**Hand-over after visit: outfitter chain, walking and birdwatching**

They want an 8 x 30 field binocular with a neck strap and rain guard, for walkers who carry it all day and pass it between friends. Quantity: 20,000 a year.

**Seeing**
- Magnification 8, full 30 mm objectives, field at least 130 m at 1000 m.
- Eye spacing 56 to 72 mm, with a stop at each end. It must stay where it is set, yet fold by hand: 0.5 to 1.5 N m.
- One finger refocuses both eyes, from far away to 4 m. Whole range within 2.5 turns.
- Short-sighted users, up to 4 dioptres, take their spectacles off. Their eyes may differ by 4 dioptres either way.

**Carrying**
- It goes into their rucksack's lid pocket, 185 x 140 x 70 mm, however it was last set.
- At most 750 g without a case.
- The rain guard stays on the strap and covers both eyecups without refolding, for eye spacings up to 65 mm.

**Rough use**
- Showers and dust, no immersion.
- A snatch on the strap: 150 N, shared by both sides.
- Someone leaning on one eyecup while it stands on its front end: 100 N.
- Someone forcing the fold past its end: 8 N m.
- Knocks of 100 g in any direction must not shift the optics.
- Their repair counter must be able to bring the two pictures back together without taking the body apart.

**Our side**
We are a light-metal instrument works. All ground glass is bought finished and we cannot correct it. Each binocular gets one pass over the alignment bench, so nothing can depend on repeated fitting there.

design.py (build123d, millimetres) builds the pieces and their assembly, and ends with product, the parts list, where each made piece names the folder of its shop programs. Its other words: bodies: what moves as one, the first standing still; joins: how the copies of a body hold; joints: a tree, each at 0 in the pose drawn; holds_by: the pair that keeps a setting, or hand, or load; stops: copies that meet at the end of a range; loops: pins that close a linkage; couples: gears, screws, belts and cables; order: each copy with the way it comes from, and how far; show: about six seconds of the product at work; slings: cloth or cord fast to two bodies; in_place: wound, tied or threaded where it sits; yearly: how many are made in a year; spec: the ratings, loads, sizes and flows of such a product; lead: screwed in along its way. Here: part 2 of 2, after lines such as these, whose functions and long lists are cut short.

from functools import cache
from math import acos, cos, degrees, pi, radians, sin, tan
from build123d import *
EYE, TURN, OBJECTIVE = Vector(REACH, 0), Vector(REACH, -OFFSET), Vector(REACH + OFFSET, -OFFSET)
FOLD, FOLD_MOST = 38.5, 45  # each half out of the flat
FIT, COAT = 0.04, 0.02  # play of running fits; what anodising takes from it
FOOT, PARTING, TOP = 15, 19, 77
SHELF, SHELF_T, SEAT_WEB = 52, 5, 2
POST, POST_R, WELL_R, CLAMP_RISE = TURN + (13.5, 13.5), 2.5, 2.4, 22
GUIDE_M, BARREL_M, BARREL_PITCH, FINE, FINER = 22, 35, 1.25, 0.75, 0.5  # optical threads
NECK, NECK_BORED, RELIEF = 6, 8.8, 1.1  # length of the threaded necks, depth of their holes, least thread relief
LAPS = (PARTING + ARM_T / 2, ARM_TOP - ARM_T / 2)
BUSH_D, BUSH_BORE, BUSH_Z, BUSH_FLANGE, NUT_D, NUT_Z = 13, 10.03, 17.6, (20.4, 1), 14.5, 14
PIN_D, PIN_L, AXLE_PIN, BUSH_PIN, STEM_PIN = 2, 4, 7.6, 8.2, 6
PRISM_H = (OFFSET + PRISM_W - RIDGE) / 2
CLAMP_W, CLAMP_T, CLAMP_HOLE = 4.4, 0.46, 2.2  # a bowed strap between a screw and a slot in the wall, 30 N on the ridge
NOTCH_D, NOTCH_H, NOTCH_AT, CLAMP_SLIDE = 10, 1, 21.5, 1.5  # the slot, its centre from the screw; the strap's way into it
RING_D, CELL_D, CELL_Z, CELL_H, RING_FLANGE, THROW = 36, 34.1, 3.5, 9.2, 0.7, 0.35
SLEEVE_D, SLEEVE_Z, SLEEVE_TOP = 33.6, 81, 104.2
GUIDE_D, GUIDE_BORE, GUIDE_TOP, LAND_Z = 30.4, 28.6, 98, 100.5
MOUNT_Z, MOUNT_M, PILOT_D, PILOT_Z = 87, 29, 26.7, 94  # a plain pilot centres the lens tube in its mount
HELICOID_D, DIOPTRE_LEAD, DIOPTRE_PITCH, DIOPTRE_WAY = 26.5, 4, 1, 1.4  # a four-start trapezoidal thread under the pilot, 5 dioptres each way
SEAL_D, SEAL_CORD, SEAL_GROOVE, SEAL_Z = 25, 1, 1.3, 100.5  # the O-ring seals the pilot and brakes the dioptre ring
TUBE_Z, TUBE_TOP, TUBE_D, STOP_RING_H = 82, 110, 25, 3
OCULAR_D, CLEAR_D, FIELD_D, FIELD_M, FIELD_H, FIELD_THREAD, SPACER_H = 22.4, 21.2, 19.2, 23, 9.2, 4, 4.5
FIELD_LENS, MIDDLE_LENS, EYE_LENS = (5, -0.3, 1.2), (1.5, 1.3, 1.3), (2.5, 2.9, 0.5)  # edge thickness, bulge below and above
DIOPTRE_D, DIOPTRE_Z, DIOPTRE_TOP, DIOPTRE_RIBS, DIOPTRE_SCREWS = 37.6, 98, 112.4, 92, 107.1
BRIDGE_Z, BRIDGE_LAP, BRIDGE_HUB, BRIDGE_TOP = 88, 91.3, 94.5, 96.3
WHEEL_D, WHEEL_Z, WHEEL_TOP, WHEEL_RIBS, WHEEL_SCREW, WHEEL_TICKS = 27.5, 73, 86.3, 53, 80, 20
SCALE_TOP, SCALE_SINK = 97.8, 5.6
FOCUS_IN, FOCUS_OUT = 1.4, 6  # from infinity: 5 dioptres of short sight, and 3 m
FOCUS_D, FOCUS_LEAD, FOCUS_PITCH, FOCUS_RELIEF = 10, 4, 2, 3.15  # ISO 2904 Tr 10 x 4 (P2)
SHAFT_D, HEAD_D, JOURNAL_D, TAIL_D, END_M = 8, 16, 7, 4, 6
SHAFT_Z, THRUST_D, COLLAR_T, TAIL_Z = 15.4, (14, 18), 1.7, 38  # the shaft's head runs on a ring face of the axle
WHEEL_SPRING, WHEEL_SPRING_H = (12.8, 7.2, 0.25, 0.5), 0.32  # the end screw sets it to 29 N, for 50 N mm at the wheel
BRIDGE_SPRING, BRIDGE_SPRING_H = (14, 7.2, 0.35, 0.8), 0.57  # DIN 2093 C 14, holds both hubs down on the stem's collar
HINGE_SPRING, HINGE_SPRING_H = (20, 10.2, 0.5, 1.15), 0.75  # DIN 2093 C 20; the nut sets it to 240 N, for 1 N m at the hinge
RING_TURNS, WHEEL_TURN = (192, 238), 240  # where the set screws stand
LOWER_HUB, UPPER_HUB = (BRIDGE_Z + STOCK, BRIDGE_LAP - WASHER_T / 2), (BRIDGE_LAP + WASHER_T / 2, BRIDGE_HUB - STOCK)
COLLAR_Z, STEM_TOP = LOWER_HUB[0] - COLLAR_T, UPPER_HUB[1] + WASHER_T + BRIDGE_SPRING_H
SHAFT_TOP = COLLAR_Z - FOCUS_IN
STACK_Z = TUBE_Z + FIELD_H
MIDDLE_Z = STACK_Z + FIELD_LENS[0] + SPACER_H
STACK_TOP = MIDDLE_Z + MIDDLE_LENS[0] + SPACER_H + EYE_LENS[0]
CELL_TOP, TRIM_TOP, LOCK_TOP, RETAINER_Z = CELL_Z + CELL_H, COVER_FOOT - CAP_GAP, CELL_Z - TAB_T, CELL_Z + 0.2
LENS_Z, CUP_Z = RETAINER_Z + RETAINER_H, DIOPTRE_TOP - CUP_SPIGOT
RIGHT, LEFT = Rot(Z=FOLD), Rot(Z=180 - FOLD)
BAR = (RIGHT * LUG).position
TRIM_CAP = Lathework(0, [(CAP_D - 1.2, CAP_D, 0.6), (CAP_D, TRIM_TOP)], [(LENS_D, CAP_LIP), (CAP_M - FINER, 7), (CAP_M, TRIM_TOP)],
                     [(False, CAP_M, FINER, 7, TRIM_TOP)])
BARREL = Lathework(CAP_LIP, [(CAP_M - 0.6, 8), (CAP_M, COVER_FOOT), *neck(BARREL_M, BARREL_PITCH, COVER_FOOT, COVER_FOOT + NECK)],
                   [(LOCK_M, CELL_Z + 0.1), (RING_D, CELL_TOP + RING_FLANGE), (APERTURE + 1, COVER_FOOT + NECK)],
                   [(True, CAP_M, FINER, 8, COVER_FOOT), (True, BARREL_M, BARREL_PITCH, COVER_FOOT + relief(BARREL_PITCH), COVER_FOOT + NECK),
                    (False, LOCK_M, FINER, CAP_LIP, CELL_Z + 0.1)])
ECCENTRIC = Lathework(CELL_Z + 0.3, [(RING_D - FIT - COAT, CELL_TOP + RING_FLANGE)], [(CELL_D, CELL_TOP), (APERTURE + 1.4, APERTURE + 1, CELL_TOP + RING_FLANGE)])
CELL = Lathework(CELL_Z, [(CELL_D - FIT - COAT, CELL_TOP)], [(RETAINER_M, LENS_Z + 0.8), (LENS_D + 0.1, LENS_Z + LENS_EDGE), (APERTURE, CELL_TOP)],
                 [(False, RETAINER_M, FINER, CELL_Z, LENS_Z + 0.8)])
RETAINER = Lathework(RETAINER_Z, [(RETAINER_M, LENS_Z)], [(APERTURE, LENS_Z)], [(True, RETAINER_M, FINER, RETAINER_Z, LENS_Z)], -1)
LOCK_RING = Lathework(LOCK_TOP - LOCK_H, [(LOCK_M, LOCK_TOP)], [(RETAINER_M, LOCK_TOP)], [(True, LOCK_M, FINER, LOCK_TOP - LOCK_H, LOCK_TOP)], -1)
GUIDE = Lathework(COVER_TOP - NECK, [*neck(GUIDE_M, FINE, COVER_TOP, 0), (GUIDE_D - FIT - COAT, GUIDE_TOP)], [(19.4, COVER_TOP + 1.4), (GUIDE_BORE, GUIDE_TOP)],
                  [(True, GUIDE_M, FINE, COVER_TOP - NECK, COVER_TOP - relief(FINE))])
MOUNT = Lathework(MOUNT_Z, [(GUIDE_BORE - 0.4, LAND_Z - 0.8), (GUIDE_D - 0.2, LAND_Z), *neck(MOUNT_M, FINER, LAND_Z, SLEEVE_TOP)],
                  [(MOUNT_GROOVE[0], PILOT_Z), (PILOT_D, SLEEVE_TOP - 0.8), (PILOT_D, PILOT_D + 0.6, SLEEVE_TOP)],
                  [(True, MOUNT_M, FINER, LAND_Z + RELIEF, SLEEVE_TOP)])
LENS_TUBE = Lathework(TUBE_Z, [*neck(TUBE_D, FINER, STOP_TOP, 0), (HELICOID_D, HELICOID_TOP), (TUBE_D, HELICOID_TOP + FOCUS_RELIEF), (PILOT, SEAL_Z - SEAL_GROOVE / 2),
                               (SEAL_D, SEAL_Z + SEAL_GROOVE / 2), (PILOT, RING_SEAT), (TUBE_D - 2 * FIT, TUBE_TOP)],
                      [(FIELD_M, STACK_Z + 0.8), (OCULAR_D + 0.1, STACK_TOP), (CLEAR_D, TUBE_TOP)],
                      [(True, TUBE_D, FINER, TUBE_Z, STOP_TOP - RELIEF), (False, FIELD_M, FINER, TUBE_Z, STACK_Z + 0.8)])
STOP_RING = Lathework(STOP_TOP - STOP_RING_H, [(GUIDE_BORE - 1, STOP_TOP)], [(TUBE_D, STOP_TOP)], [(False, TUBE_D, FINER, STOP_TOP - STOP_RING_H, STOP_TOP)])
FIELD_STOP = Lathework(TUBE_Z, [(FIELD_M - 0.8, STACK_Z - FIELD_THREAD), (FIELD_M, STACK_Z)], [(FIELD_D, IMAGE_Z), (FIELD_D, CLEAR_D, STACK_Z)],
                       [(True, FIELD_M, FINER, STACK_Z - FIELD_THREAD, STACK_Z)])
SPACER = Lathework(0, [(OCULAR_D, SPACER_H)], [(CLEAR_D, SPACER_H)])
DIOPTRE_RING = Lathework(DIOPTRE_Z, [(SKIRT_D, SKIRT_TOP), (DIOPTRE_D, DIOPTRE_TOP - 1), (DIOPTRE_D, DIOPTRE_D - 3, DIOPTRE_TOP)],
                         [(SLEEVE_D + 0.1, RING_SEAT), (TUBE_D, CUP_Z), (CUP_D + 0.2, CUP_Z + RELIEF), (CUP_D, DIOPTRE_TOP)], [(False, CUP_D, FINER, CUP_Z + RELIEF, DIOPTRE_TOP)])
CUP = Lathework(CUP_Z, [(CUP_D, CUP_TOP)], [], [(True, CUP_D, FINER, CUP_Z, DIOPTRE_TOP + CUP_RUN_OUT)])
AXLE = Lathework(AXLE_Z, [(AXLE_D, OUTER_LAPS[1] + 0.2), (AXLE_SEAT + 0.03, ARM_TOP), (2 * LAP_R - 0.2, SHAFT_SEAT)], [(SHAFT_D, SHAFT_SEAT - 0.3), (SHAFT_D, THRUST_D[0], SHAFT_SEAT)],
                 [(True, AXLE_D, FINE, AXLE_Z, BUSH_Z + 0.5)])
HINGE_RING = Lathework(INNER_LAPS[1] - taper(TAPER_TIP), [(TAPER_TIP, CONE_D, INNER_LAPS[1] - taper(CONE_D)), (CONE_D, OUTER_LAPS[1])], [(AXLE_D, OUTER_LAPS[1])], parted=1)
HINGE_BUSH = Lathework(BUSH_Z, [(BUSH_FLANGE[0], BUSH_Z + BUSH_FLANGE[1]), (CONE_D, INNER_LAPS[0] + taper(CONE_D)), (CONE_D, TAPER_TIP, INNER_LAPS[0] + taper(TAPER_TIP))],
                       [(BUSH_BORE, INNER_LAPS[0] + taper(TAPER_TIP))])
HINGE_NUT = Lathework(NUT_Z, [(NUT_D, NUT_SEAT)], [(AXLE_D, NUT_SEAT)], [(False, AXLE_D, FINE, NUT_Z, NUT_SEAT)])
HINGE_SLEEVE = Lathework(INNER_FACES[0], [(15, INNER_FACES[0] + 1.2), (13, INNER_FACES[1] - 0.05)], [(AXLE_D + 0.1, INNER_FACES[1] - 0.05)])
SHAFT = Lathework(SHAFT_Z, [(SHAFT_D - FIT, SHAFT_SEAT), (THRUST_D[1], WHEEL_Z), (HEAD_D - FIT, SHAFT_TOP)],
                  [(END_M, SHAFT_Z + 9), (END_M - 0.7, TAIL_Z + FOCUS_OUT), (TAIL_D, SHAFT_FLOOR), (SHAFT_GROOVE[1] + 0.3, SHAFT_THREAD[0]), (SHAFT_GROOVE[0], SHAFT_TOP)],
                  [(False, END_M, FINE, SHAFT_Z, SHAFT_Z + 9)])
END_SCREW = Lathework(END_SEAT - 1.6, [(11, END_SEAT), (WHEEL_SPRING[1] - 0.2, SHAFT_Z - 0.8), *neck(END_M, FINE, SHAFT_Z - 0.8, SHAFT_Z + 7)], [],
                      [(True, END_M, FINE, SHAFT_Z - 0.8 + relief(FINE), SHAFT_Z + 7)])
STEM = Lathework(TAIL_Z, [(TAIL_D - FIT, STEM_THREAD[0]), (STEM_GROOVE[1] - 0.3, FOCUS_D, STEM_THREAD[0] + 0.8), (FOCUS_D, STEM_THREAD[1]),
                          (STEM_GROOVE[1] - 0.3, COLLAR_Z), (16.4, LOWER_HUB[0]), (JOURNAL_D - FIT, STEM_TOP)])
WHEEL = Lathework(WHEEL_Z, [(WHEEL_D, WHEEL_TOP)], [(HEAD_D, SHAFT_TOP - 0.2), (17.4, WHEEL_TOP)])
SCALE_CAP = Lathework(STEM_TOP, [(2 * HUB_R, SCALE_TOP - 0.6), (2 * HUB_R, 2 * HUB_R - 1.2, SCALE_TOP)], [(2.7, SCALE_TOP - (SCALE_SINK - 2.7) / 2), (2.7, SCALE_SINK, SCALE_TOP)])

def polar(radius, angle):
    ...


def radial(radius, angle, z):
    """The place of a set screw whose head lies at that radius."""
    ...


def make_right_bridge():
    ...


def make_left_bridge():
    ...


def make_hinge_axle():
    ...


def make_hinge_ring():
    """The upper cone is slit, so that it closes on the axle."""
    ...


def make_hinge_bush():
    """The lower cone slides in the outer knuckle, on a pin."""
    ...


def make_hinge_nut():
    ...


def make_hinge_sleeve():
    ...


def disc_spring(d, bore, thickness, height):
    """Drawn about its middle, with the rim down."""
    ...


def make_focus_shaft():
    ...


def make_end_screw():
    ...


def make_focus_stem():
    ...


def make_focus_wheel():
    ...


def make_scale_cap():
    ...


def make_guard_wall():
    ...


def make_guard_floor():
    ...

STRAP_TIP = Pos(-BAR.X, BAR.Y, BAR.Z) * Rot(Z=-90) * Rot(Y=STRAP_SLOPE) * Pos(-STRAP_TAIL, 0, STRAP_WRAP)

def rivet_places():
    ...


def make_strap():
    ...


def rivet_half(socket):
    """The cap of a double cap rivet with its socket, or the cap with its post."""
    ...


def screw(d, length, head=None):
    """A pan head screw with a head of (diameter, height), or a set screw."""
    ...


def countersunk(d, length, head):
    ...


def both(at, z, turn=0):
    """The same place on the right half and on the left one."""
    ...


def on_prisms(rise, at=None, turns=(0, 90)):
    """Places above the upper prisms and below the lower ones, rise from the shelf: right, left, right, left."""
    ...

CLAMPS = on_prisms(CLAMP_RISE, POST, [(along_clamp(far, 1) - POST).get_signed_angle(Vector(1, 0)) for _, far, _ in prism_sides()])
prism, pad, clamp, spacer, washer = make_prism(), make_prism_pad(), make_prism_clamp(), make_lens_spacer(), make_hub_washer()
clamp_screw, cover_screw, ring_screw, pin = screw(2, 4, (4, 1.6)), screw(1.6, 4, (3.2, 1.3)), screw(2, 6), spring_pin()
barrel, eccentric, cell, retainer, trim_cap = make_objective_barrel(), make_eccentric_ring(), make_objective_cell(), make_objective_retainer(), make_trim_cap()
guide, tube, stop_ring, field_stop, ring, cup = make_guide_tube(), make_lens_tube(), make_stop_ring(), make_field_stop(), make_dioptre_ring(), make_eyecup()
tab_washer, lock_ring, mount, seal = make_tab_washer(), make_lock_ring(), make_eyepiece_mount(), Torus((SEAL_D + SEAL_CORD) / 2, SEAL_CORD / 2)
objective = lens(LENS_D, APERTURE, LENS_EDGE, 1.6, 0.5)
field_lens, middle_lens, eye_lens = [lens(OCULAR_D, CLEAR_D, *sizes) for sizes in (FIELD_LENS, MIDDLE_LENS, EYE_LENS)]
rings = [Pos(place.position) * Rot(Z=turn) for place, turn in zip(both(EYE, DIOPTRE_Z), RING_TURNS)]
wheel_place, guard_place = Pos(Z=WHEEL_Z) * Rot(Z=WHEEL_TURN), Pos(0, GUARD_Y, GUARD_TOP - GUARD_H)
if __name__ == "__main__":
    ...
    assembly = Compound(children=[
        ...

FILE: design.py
        *[place * pad for place in on_prisms(SEAT_WEB / 2 + PRISM_H)],  # Prism pad
        *[place * clamp for place in CLAMPS],  # Prism clamp
        *[place * clamp_screw for place in on_prisms(CLAMP_RISE + CLAMP_T, POST)],  # Clamp screw
        *[place * barrel for place in both(OBJECTIVE, BARREL.z)],  # Objective barrel
        *[place * eccentric for place in both(OBJECTIVE, ECCENTRIC.z)],  # Eccentric ring
        *[place * Pos(X=THROW) * cell for place in both(OBJECTIVE, CELL.z)],  # Objective cell

        *[place * objective for place in both(OBJECTIVE, LENS_Z)],  # Objective lens
        *[place * retainer for place in both(OBJECTIVE, RETAINER.z)],  # Objective retainer

        *[place * tab_washer for place in both(OBJECTIVE, LOCK_TOP)],  # Tab washer
        *[place * lock_ring for place in both(OBJECTIVE, LOCK_RING.z)],  # Lock ring
        *[place * trim_cap for place in both(OBJECTIVE, TRIM_CAP.z)],  # Trim cap
        *[place * guide for place in both(EYE, GUIDE.z)],  # Guide tube
        RIGHT * make_right_bridge(),  # Right bridge-1
        LEFT * make_left_bridge(),  # Left bridge-1
        *[place * mount for place in both(EYE, MOUNT.z)],  # Eyepiece mount
        *[place * tube for place in both(EYE, LENS_TUBE.z)],  # Lens tube
        *[place * seal for place in both(EYE, SEAL_Z)],  # O-ring
        *[place * stop_ring for place in both(EYE, STOP_RING.z)],  # Stop ring
        *[place * field_stop for place in both(EYE, FIELD_STOP.z)],  # Field stop
        *[place * field_lens for place in both(EYE, STACK_Z)],  # Field lens
        *[place * middle_lens for place in both(EYE, MIDDLE_Z)],  # Middle lens
        *[place * eye_lens for place in both(EYE, STACK_TOP - EYE_LENS[0])],  # Eye lens
        *[place * spacer for z in (MIDDLE_Z - SPACER_H, MIDDLE_Z + MIDDLE_LENS[0]) for place in both(EYE, z)],  # Lens spacer
        *[place * ring for place in rings],  # Dioptre ring
        *[place * radial(TUBE_D / 2 - FIT + 6, a, DIOPTRE_SCREWS - DIOPTRE_Z) * ring_screw for a in (0, 120, 240) for place in rings],  # Ring screw
        *[place * cup for place in both(EYE, CUP.z)],  # Eyecup
        RIGHT * Pos(Z=AXLE.z) * make_hinge_axle(),  # Hinge axle-1
        Pos(Z=HINGE_RING.z) * make_hinge_ring(),  # Hinge ring-1
        RIGHT * Pos(Z=HINGE_BUSH.z) * make_hinge_bush(),  # Hinge bush-1
        Pos(Z=BUSH_Z - HINGE_SPRING_H / 2) * Rot(X=180) * disc_spring(*HINGE_SPRING),  # Hinge spring-1
        Pos(Z=HINGE_NUT.z) * make_hinge_nut(),  # Hinge nut-1
        Pos(Z=HINGE_SLEEVE.z) * make_hinge_sleeve(),  # Hinge sleeve-1
        *[RIGHT * Pos(x, 0, z) * pin for x, z in ((AXLE_PIN, LAPS[1] + 0.1), (STEM_PIN, COLLAR_Z + 0.2), (BUSH_PIN, BUSH_Z + 0.2))],  # Spring pin
        RIGHT * Pos(Z=SHAFT.z) * make_focus_shaft(),  # Focus shaft-1
        Pos(Z=NUT_Z - WHEEL_SPRING_H / 2) * Rot(X=180) * disc_spring(*WHEEL_SPRING),  # Wheel spring-1
        Pos(Z=END_SCREW.z) * make_end_screw(),  # End screw-1
        wheel_place * make_focus_wheel(),  # Focus wheel-1
        wheel_place * radial((HEAD_D - FIT) / 2 + 5, 0, WHEEL_SCREW - WHEEL_Z) * screw(2.5, 5),  # Wheel screw-1
        RIGHT * Pos(Z=STEM.z) * make_focus_stem(),  # Focus stem-1
        Pos(Z=TAIL_Z) * Rot(X=180) * screw(2.5, 4, (5, 2.1)),  # Stop screw-1
        *[Pos(Z=hub[1]) * washer for hub in (LOWER_HUB, UPPER_HUB)],  # Hub washer
        Pos(Z=STEM_TOP - BRIDGE_SPRING_H / 2) * Rot(X=180) * disc_spring(*BRIDGE_SPRING),  # Bridge spring-1
        RIGHT * Pos(Z=SCALE_CAP.z) * make_scale_cap(),  # Scale cap-1
        Pos(Z=SCALE_TOP) * countersunk(2.5, 6, SCALE_SINK),  # Cap screw-1
        Location() * make_strap(),  # Strap-1
        *[place * rivet_half(True) for place in rivet_places()],  # Rivet cap
        *[place * Rot(X=180) * rivet_half(False) for place in rivet_places()],  # Rivet post
        guard_place * make_guard_wall(),  # Guard wall-1
        guard_place * make_guard_floor(),  # Guard floor-1
    ])


def made(name, material, finish, threads=(), **more):
    return {name: {"folder": name.lower().replace(" ", "_"), "material": material, "finish": finish, **({"threads": threads} if threads else {}), **more}}


def tapped(at, side, d, pitch, start, end):
    return {"male": False, "d": d, "pitch": pitch, "from": [at.X, side * at.Y, start], "to": [at.X, side * at.Y, end]}


def glass(name, what, grams):
    return {name: {"bought": what, "finish": "clear", "material": "glass", "grams": grams}}


def fastener(name, what, finish):
    return {name: {"bought": what, "material": "stainless steel 304", "finish": finish}}


def steel_spring(name, what, grams, **more):
    return {name: {"bought": what, "material": "spring steel", "finish": "blackened steel", "grams": grams, **more}}


def copies(n, *names):
    return [f"{name}-{n}" for name in names]


def put(names, way, travel):
    return {"put": names if isinstance(names, list) else [names], "from": list(way), "travel": travel}


def prism_steps(k):
    """A prism goes in with its pad; its clamp is pushed into the slot and screwed down."""
    clamp = Plane(CLAMPS[k - 1])
    return [*[put(name, clamp.z_dir, 40) for name in copies(k, "Prism", "Prism pad")],
            {"put": [f"Prism clamp-{k}"], "path": [-clamp.x_dir * CLAMP_SLIDE, clamp.z_dir * 40]}, put(f"Clamp screw-{k}", clamp.z_dir, 40)]


UP, DOWN, PAINT, ANODISED = (0, 0, 1), (0, 0, -1), "black paint", "black anodised"
BAR_STOCK, CAST, SHEET, BRASS, HIDE = "aluminium 6061-T6", "aluminium A380", "aluminium 5052-H32", "brass C360", "#9c3d1a leather"
STAINLESS, BLACKENED = "stainless steel 303", "blackened steel"
HALVES = (("Right", 1, 1, RIGHT), ("Left", 2, -1, LEFT))
DIOPTRE_TURN = 360 * DIOPTRE_WAY / DIOPTRE_LEAD
pieces, joins, order = {}, [], []
for hand, n, side, half in HALVES:
    pieces |= made(f"{hand} housing", CAST, PAINT, [tapped(EYE, side, GUIDE_M, FINE, TOP, TOP - NECK), tapped(OBJECTIVE, side, BARREL_M, BARREL_PITCH, FOOT, FOOT + NECK)])
    pieces |= made(f"{hand} bridge", CAST, PAINT, [tapped(EYE, side, MOUNT_M, FINER, LAND_Z, SLEEVE_TOP)])
    pieces |= made(f"{hand} top cover", SHEET, PAINT) | made(f"{hand} bottom cover", SHEET, PAINT)
    for panel in ("outer", "inner"):
        pieces |= made(f"{hand} {panel} covering", "leather", "#1e1e1e leather")
        joins.append([f"{hand} {panel} covering-1", f"{hand} housing-1", "glue"])
    joins += [[f"Prism-{k}", other, "glue"] for k in (n, n + 2) for other in (f"Prism pad-{k}", f"{hand} housing-1")]  # spots of glue at the seat's edge
    ring_ways = [tuple(polar(1, RING_TURNS[n - 1] + a)) for a in (0, 120, 240)]
    order += [{"group": f"{hand} half", "steps": [
        {"put": [f"{hand} housing-1"]},
        *prism_steps(n), *prism_steps(n + 2),
        *[{"put": [f"{hand} {panel} covering-1"], "in_place": "wound"} for panel in ("outer", "inner")],  # each panel is laid round the housing
        *[put(name, UP, 20) for name in (f"{hand} top cover-1", f"Guide tube-{n}")],
        *[put(name, DOWN, 25) for name in (f"{hand} bottom cover-1", *copies(n, "Cover screw", "Objective barrel", "Eccentric ring", "Objective cell",
                                                                           "Objective lens", "Objective retainer", "Tab washer", "Lock ring", "Trim cap"))],
        *[put("Hinge sleeve-1", polar(1, -FOLD), 25), put("Hinge ring-1", UP, 10)] * (hand == "Left")]},
        {"group": f"{hand} lenses", "steps": [
            {"put": [f"Lens tube-{n}"]}, put(f"O-ring-{n}", UP, 12),
            *[put(name, DOWN, 35) for name in (f"Eye lens-{n}", f"Lens spacer-{n + 2}", *copies(n, "Middle lens", "Lens spacer", "Field lens", "Field stop"))]]},
        {"group": f"{hand} eyepiece", "steps": [
            {"put": [f"{hand} bridge-1"]}, *[put("Spring pin-2", DOWN, 6)] * (hand == "Right"), put(f"Eyepiece mount-{n}", DOWN, 25),
            {**put(f"@{hand} lenses", UP, 24), "lead": DIOPTRE_LEAD, "at": both(EYE, MOUNT_Z)[n - 1].position}, put(f"Stop ring-{n}", DOWN, 8),
            put(f"Dioptre ring-{n}", UP, 15), *[put(f"Ring screw-{n + 2 * k}", toward, 10) for k, toward in enumerate(ring_ways)], put(f"Eyecup-{n}", UP, 10)]}]
for name, work, material, finish in (
        ("Trim cap", TRIM_CAP, BAR_STOCK, ANODISED), ("Objective barrel", BARREL, BAR_STOCK, ANODISED), ("Eccentric ring", ECCENTRIC, BAR_STOCK, ANODISED),
        ("Objective cell", CELL, BAR_STOCK, ANODISED), ("Objective retainer", RETAINER, BAR_STOCK, ANODISED), ("Guide tube", GUIDE, BAR_STOCK, ANODISED),
        ("Lock ring", LOCK_RING, BAR_STOCK, ANODISED), ("Eyepiece mount", MOUNT, BAR_STOCK, ANODISED),
        ("Hinge ring", HINGE_RING, BRASS, "brass"), ("Hinge bush", HINGE_BUSH, BRASS, "blackened brass"),
        ("Lens tube", LENS_TUBE, BAR_STOCK, ANODISED), ("Stop ring", STOP_RING, BAR_STOCK, ANODISED), ("Field stop", FIELD_STOP, BAR_STOCK, ANODISED),
        ("Lens spacer", SPACER, BAR_STOCK, ANODISED), ("Dioptre ring", DIOPTRE_RING, BAR_STOCK, ANODISED), ("Hinge axle", AXLE, STAINLESS, BLACKENED),
        ("Hinge nut", HINGE_NUT, BAR_STOCK, ANODISED), ("Hinge sleeve", HINGE_SLEEVE, BAR_STOCK, ANODISED), ("Focus shaft", SHAFT, BRASS, "brass"),
        ("End screw", END_SCREW, STAINLESS, BLACKENED), ("Focus stem", STEM, STAINLESS, "stainless steel"), ("Focus wheel", WHEEL, BAR_STOCK, ANODISED), ("Scale cap", SCALE_CAP, BAR_STOCK, ANODISED)):
    pieces |= made(name, material, finish, work.listed())
HALF_PARTS = ("Cover screw", "Objective barrel", "Eccentric ring", "Objective cell", "Objective lens", "Objective retainer", "Tab washer", "Lock ring", "Trim cap", "Guide tube")
EYEPIECE_PARTS = ("Lens tube", "O-ring", "Stop ring", "Field stop", "Field lens", "Middle lens", "Eye lens", "Lens spacer", "Dioptre ring", "Ring screw", "Eyecup")
EYEPIECES = [[*copies(n, *EYEPIECE_PARTS), *copies(n + 2, "Lens spacer", "Ring screw"), f"Ring screw-{n + 4}"] for n in (1, 2)]
PRISM_PARTS = ("Prism", "Prism pad", "Prism clamp", "Clamp screw")

product = {
    "name": "8 x 30 Porro prism binocular",
    "yearly": 20000,
    "pieces": {
        **pieces,
        **made("Eyecup", "ABS", "black plastic", CUP.listed()),
        **made("Prism clamp", "spring steel", "blackened steel", flexible=True), **made("Prism pad", "card", "black card"),
        **made("Hub washer", "brass C260", "brass"), **made("Tab washer", "stainless steel 304", BLACKENED),
        **made("Strap", "leather", HIDE), **made("Guard wall", "leather", HIDE), **made("Guard floor", "leather", "#d08a4a leather"),
        **glass("Prism", "Porro prism BaK4 40.5 x 20", 25), **glass("Objective lens", "achromatic doublet 31.4, f 131", 17),
        **glass("Field lens", "field doublet 22.4 of an eyepiece set, f 16.4", 7), **glass("Middle lens", "middle lens 22.4 of an eyepiece set, f 16.4", 3),
        **glass("Eye lens", "eye doublet 22.4 of an eyepiece set, f 16.4", 5),
        "O-ring": {"bought": "ORING 25x1", "material": "rubber NBR"},
        "Clamp screw": {"bought": "ISO7045 M2x4"}, **fastener("Cover screw", "ISO7045 M1.6x4", BLACKENED), **fastener("Ring screw", "ISO4026 M2x6", BLACKENED),
        **fastener("Wheel screw", "ISO4026 M2.5x5", BLACKENED), **fastener("Stop screw", "ISO7045 M2.5x4", "stainless steel"), **fastener("Cap screw", "ISO10642 M2.5x6", BLACKENED),
        **steel_spring("Spring pin", "slotted spring pin ISO 8752 2 x 4", 0.06), **steel_spring("Hinge spring", "disc spring DIN 2093 C 20 x 10.2 x 0.5, 240 N", 0.9, flexible=True),
        **steel_spring("Wheel spring", "bearing preload disc spring 12.8 x 7.2 x 0.25, 29 N", 0.2, flexible=True),
        **steel_spring("Bridge spring", "disc spring DIN 2093 C 14 x 7.2 x 0.35, 110 N", 0.3, flexible=True),
        **{f"Rivet {part}": {"bought": f"double cap rivet 8 mm, {part}", "finish": "chrome", "material": "brass C260", "grams": 0.3} for part in ("cap", "post")}},
    "bodies": {
        "right half": ["Right housing-1"],
        "left half": [*copies(1, "Left housing", "Left top cover", "Left bottom cover", "Left outer covering", "Left inner covering", "Hinge sleeve"),
                      *copies(2, *HALF_PARTS, *PRISM_PARTS), *copies(4, *PRISM_PARTS)],
        "wheel": copies(1, "Focus shaft", "End screw", "Focus wheel", "Wheel screw"),
        "right bridge": [*copies(1, "Right bridge", "Eyepiece mount", "Focus stem", "Stop screw", "Hub washer", "Bridge spring", "Scale cap", "Cap screw"), "Spring pin-2"],
        "left bridge": ["Left bridge-1", *copies(2, "Eyepiece mount", "Hub washer"), *EYEPIECES[1]],
        "right eyepiece": EYEPIECES[0]},
    # grease on the cones, slides, O-rings and running threads, wax under the covers, and locking lacquer on the barrels, guide tubes,
    # mounts, lock and stop rings, hinge nut and small screws are not listed
    "joins": [*joins, *[[name, "Right housing-1", "press"] for name in ("Hinge axle-1", "Spring pin-1", "Spring pin-3")], ["Spring pin-2", "Right bridge-1", "press"],
              ["Lens tube-2", "Eyepiece mount-2", "glue"], ["End screw-1", "Focus shaft-1", "glue"],  # set at the works, then locked with lacquer
              ["Guard floor-1", "Guard wall-1", "sew"], *[[f"Rivet post-{n}", f"Rivet cap-{n}", "crimp"] for n in (1, 2)]],  # the post is upset inside the cap

    "joints": [
        {"name": "fold", "type": "hinge", "on": "right half", "moves": "left half", "at": [0, 0, SHELF], "axis": UP, "range": [2 * (FOLD - FOLD_MOST), 2 * FOLD],
         "holds_by": ["Hinge bush-1", "Left housing-1"]},
        {"name": "wheel", "type": "hinge", "on": "right half", "moves": "wheel", "at": [0, 0, SHELF], "axis": DOWN, "range": [-360 * FOCUS_IN / FOCUS_LEAD, 360 * FOCUS_OUT / FOCUS_LEAD],
         "holds_by": ["Wheel spring-1", "End screw-1"]},
        {"name": "focus", "type": "slide", "on": "right half", "moves": "right bridge", "at": [0, 0, BRIDGE_Z], "axis": UP, "range": [-FOCUS_IN, FOCUS_OUT]},
        {"name": "left focus", "type": "slide", "on": "left half", "moves": "left bridge", "at": both(EYE, SLEEVE_Z)[1].position, "axis": UP, "range": [-FOCUS_IN, FOCUS_OUT]},
        {"name": "right dioptre", "type": "screw", "on": "right bridge", "moves": "right eyepiece", "at": both(EYE, PILOT_Z)[0].position, "axis": UP, "pitch": DIOPTRE_LEAD,
         "range": [-DIOPTRE_TURN, DIOPTRE_TURN], "holds_by": ["O-ring-1", "Eyepiece mount-1"]}],
    "loops": [{"between": ["right bridge", "left bridge"], "at": [0, 0, BRIDGE_LAP], "axis": UP}],
    "couples": [{"follows": "focus", "drive": "wheel", "ratio": FOCUS_LEAD / 360, "starts": FOCUS_LEAD // FOCUS_PITCH, "between": ["Focus stem-1", "Focus shaft-1"]}],
    "stops": [*[{"joint": "fold", "at": at, "between": ["Left housing-1", "Right housing-1"]} for at in (2 * (FOLD - FOLD_MOST), 2 * FOLD)],
              {"joint": "focus", "at": -FOCUS_IN, "between": ["Focus stem-1", "Focus shaft-1"]}, {"joint": "focus", "at": FOCUS_OUT, "between": ["Stop screw-1", "Focus shaft-1"]},
              *[{"joint": "right dioptre", "at": at, "between": copies(1, name, "Eyepiece mount")} for name, at in (("Dioptre ring", -DIOPTRE_TURN), ("Stop ring", DIOPTRE_TURN))]],
    "spec": {"grams": 670, "work": [{"drive": "wheel", "by": "finger", "out": "focus", "travel": FOCUS_IN + FOCUS_OUT, "newtons": 10}],
             "loads": [{"joint": "fold", "newton_metres": 8}, {"joint": "wheel", "newton_metres": 1}, {"on": "Eyecup-1", "newtons": 100, "way": DOWN},
                       {"on": "Right housing-1", "newtons": 75, "way": UP, "at": BAR}]},
    "slings": [["Strap-1", "right half", "left half"]],
    "order": [
        *order, {"put": ["@Right half"]}, {"put": ["@Left half"], "path": [[0, 0, -0.45], [-60, 0, 0]]},
        put("Hinge axle-1", UP, 65), put("Spring pin-1", UP, 10), *[put(name, DOWN, 12) for name in ("Spring pin-3", *copies(1, "Hinge bush", "Hinge spring", "Hinge nut"))],
        put("Focus shaft-1", UP, 65), put("Focus wheel-1", UP, 20),
        put("Wheel screw-1", polar(1, WHEEL_TURN), 10), {**put("Focus stem-1", UP, 50), "lead": FOCUS_LEAD, "at": [0, 0, SHAFT_TOP]},
        put("Stop screw-1", DOWN, 32), put("Wheel spring-1", DOWN, 5), put("End screw-1", DOWN, 12),
        *[put(name, UP, 25) for name in ("@Right eyepiece", "Hub washer-1", "@Left eyepiece", "Hub washer-2", *copies(1, "Bridge spring", "Scale cap", "Cap screw"))],
        # the sewn guard is threaded on the strap before the strap's ends go through the lugs
        {"put": ["Strap-1"], "in_place": "threaded"}, {"put": ["Guard wall-1"], "in_place": "threaded"}, put("Guard floor-1", DOWN, 10),
        put(["Rivet cap-1", "Rivet cap-2"], Plane(STRAP_TIP).z_dir, 6), put(["Rivet post-1", "Rivet post-2"], -Plane(STRAP_TIP).z_dir, 4)],
    "show": [{"move": {"fold": 40}, "seconds": 1.2}, {"move": {"fold": 0}, "seconds": 1}, {"move": {"wheel": 520}, "seconds": 1.6}, {"move": {"wheel": 0}, "seconds": 1.2},
             {"move": {"right dioptre": 120}, "seconds": 0.5}, {"move": {"right dioptre": -60}, "seconds": 0.7}],
}
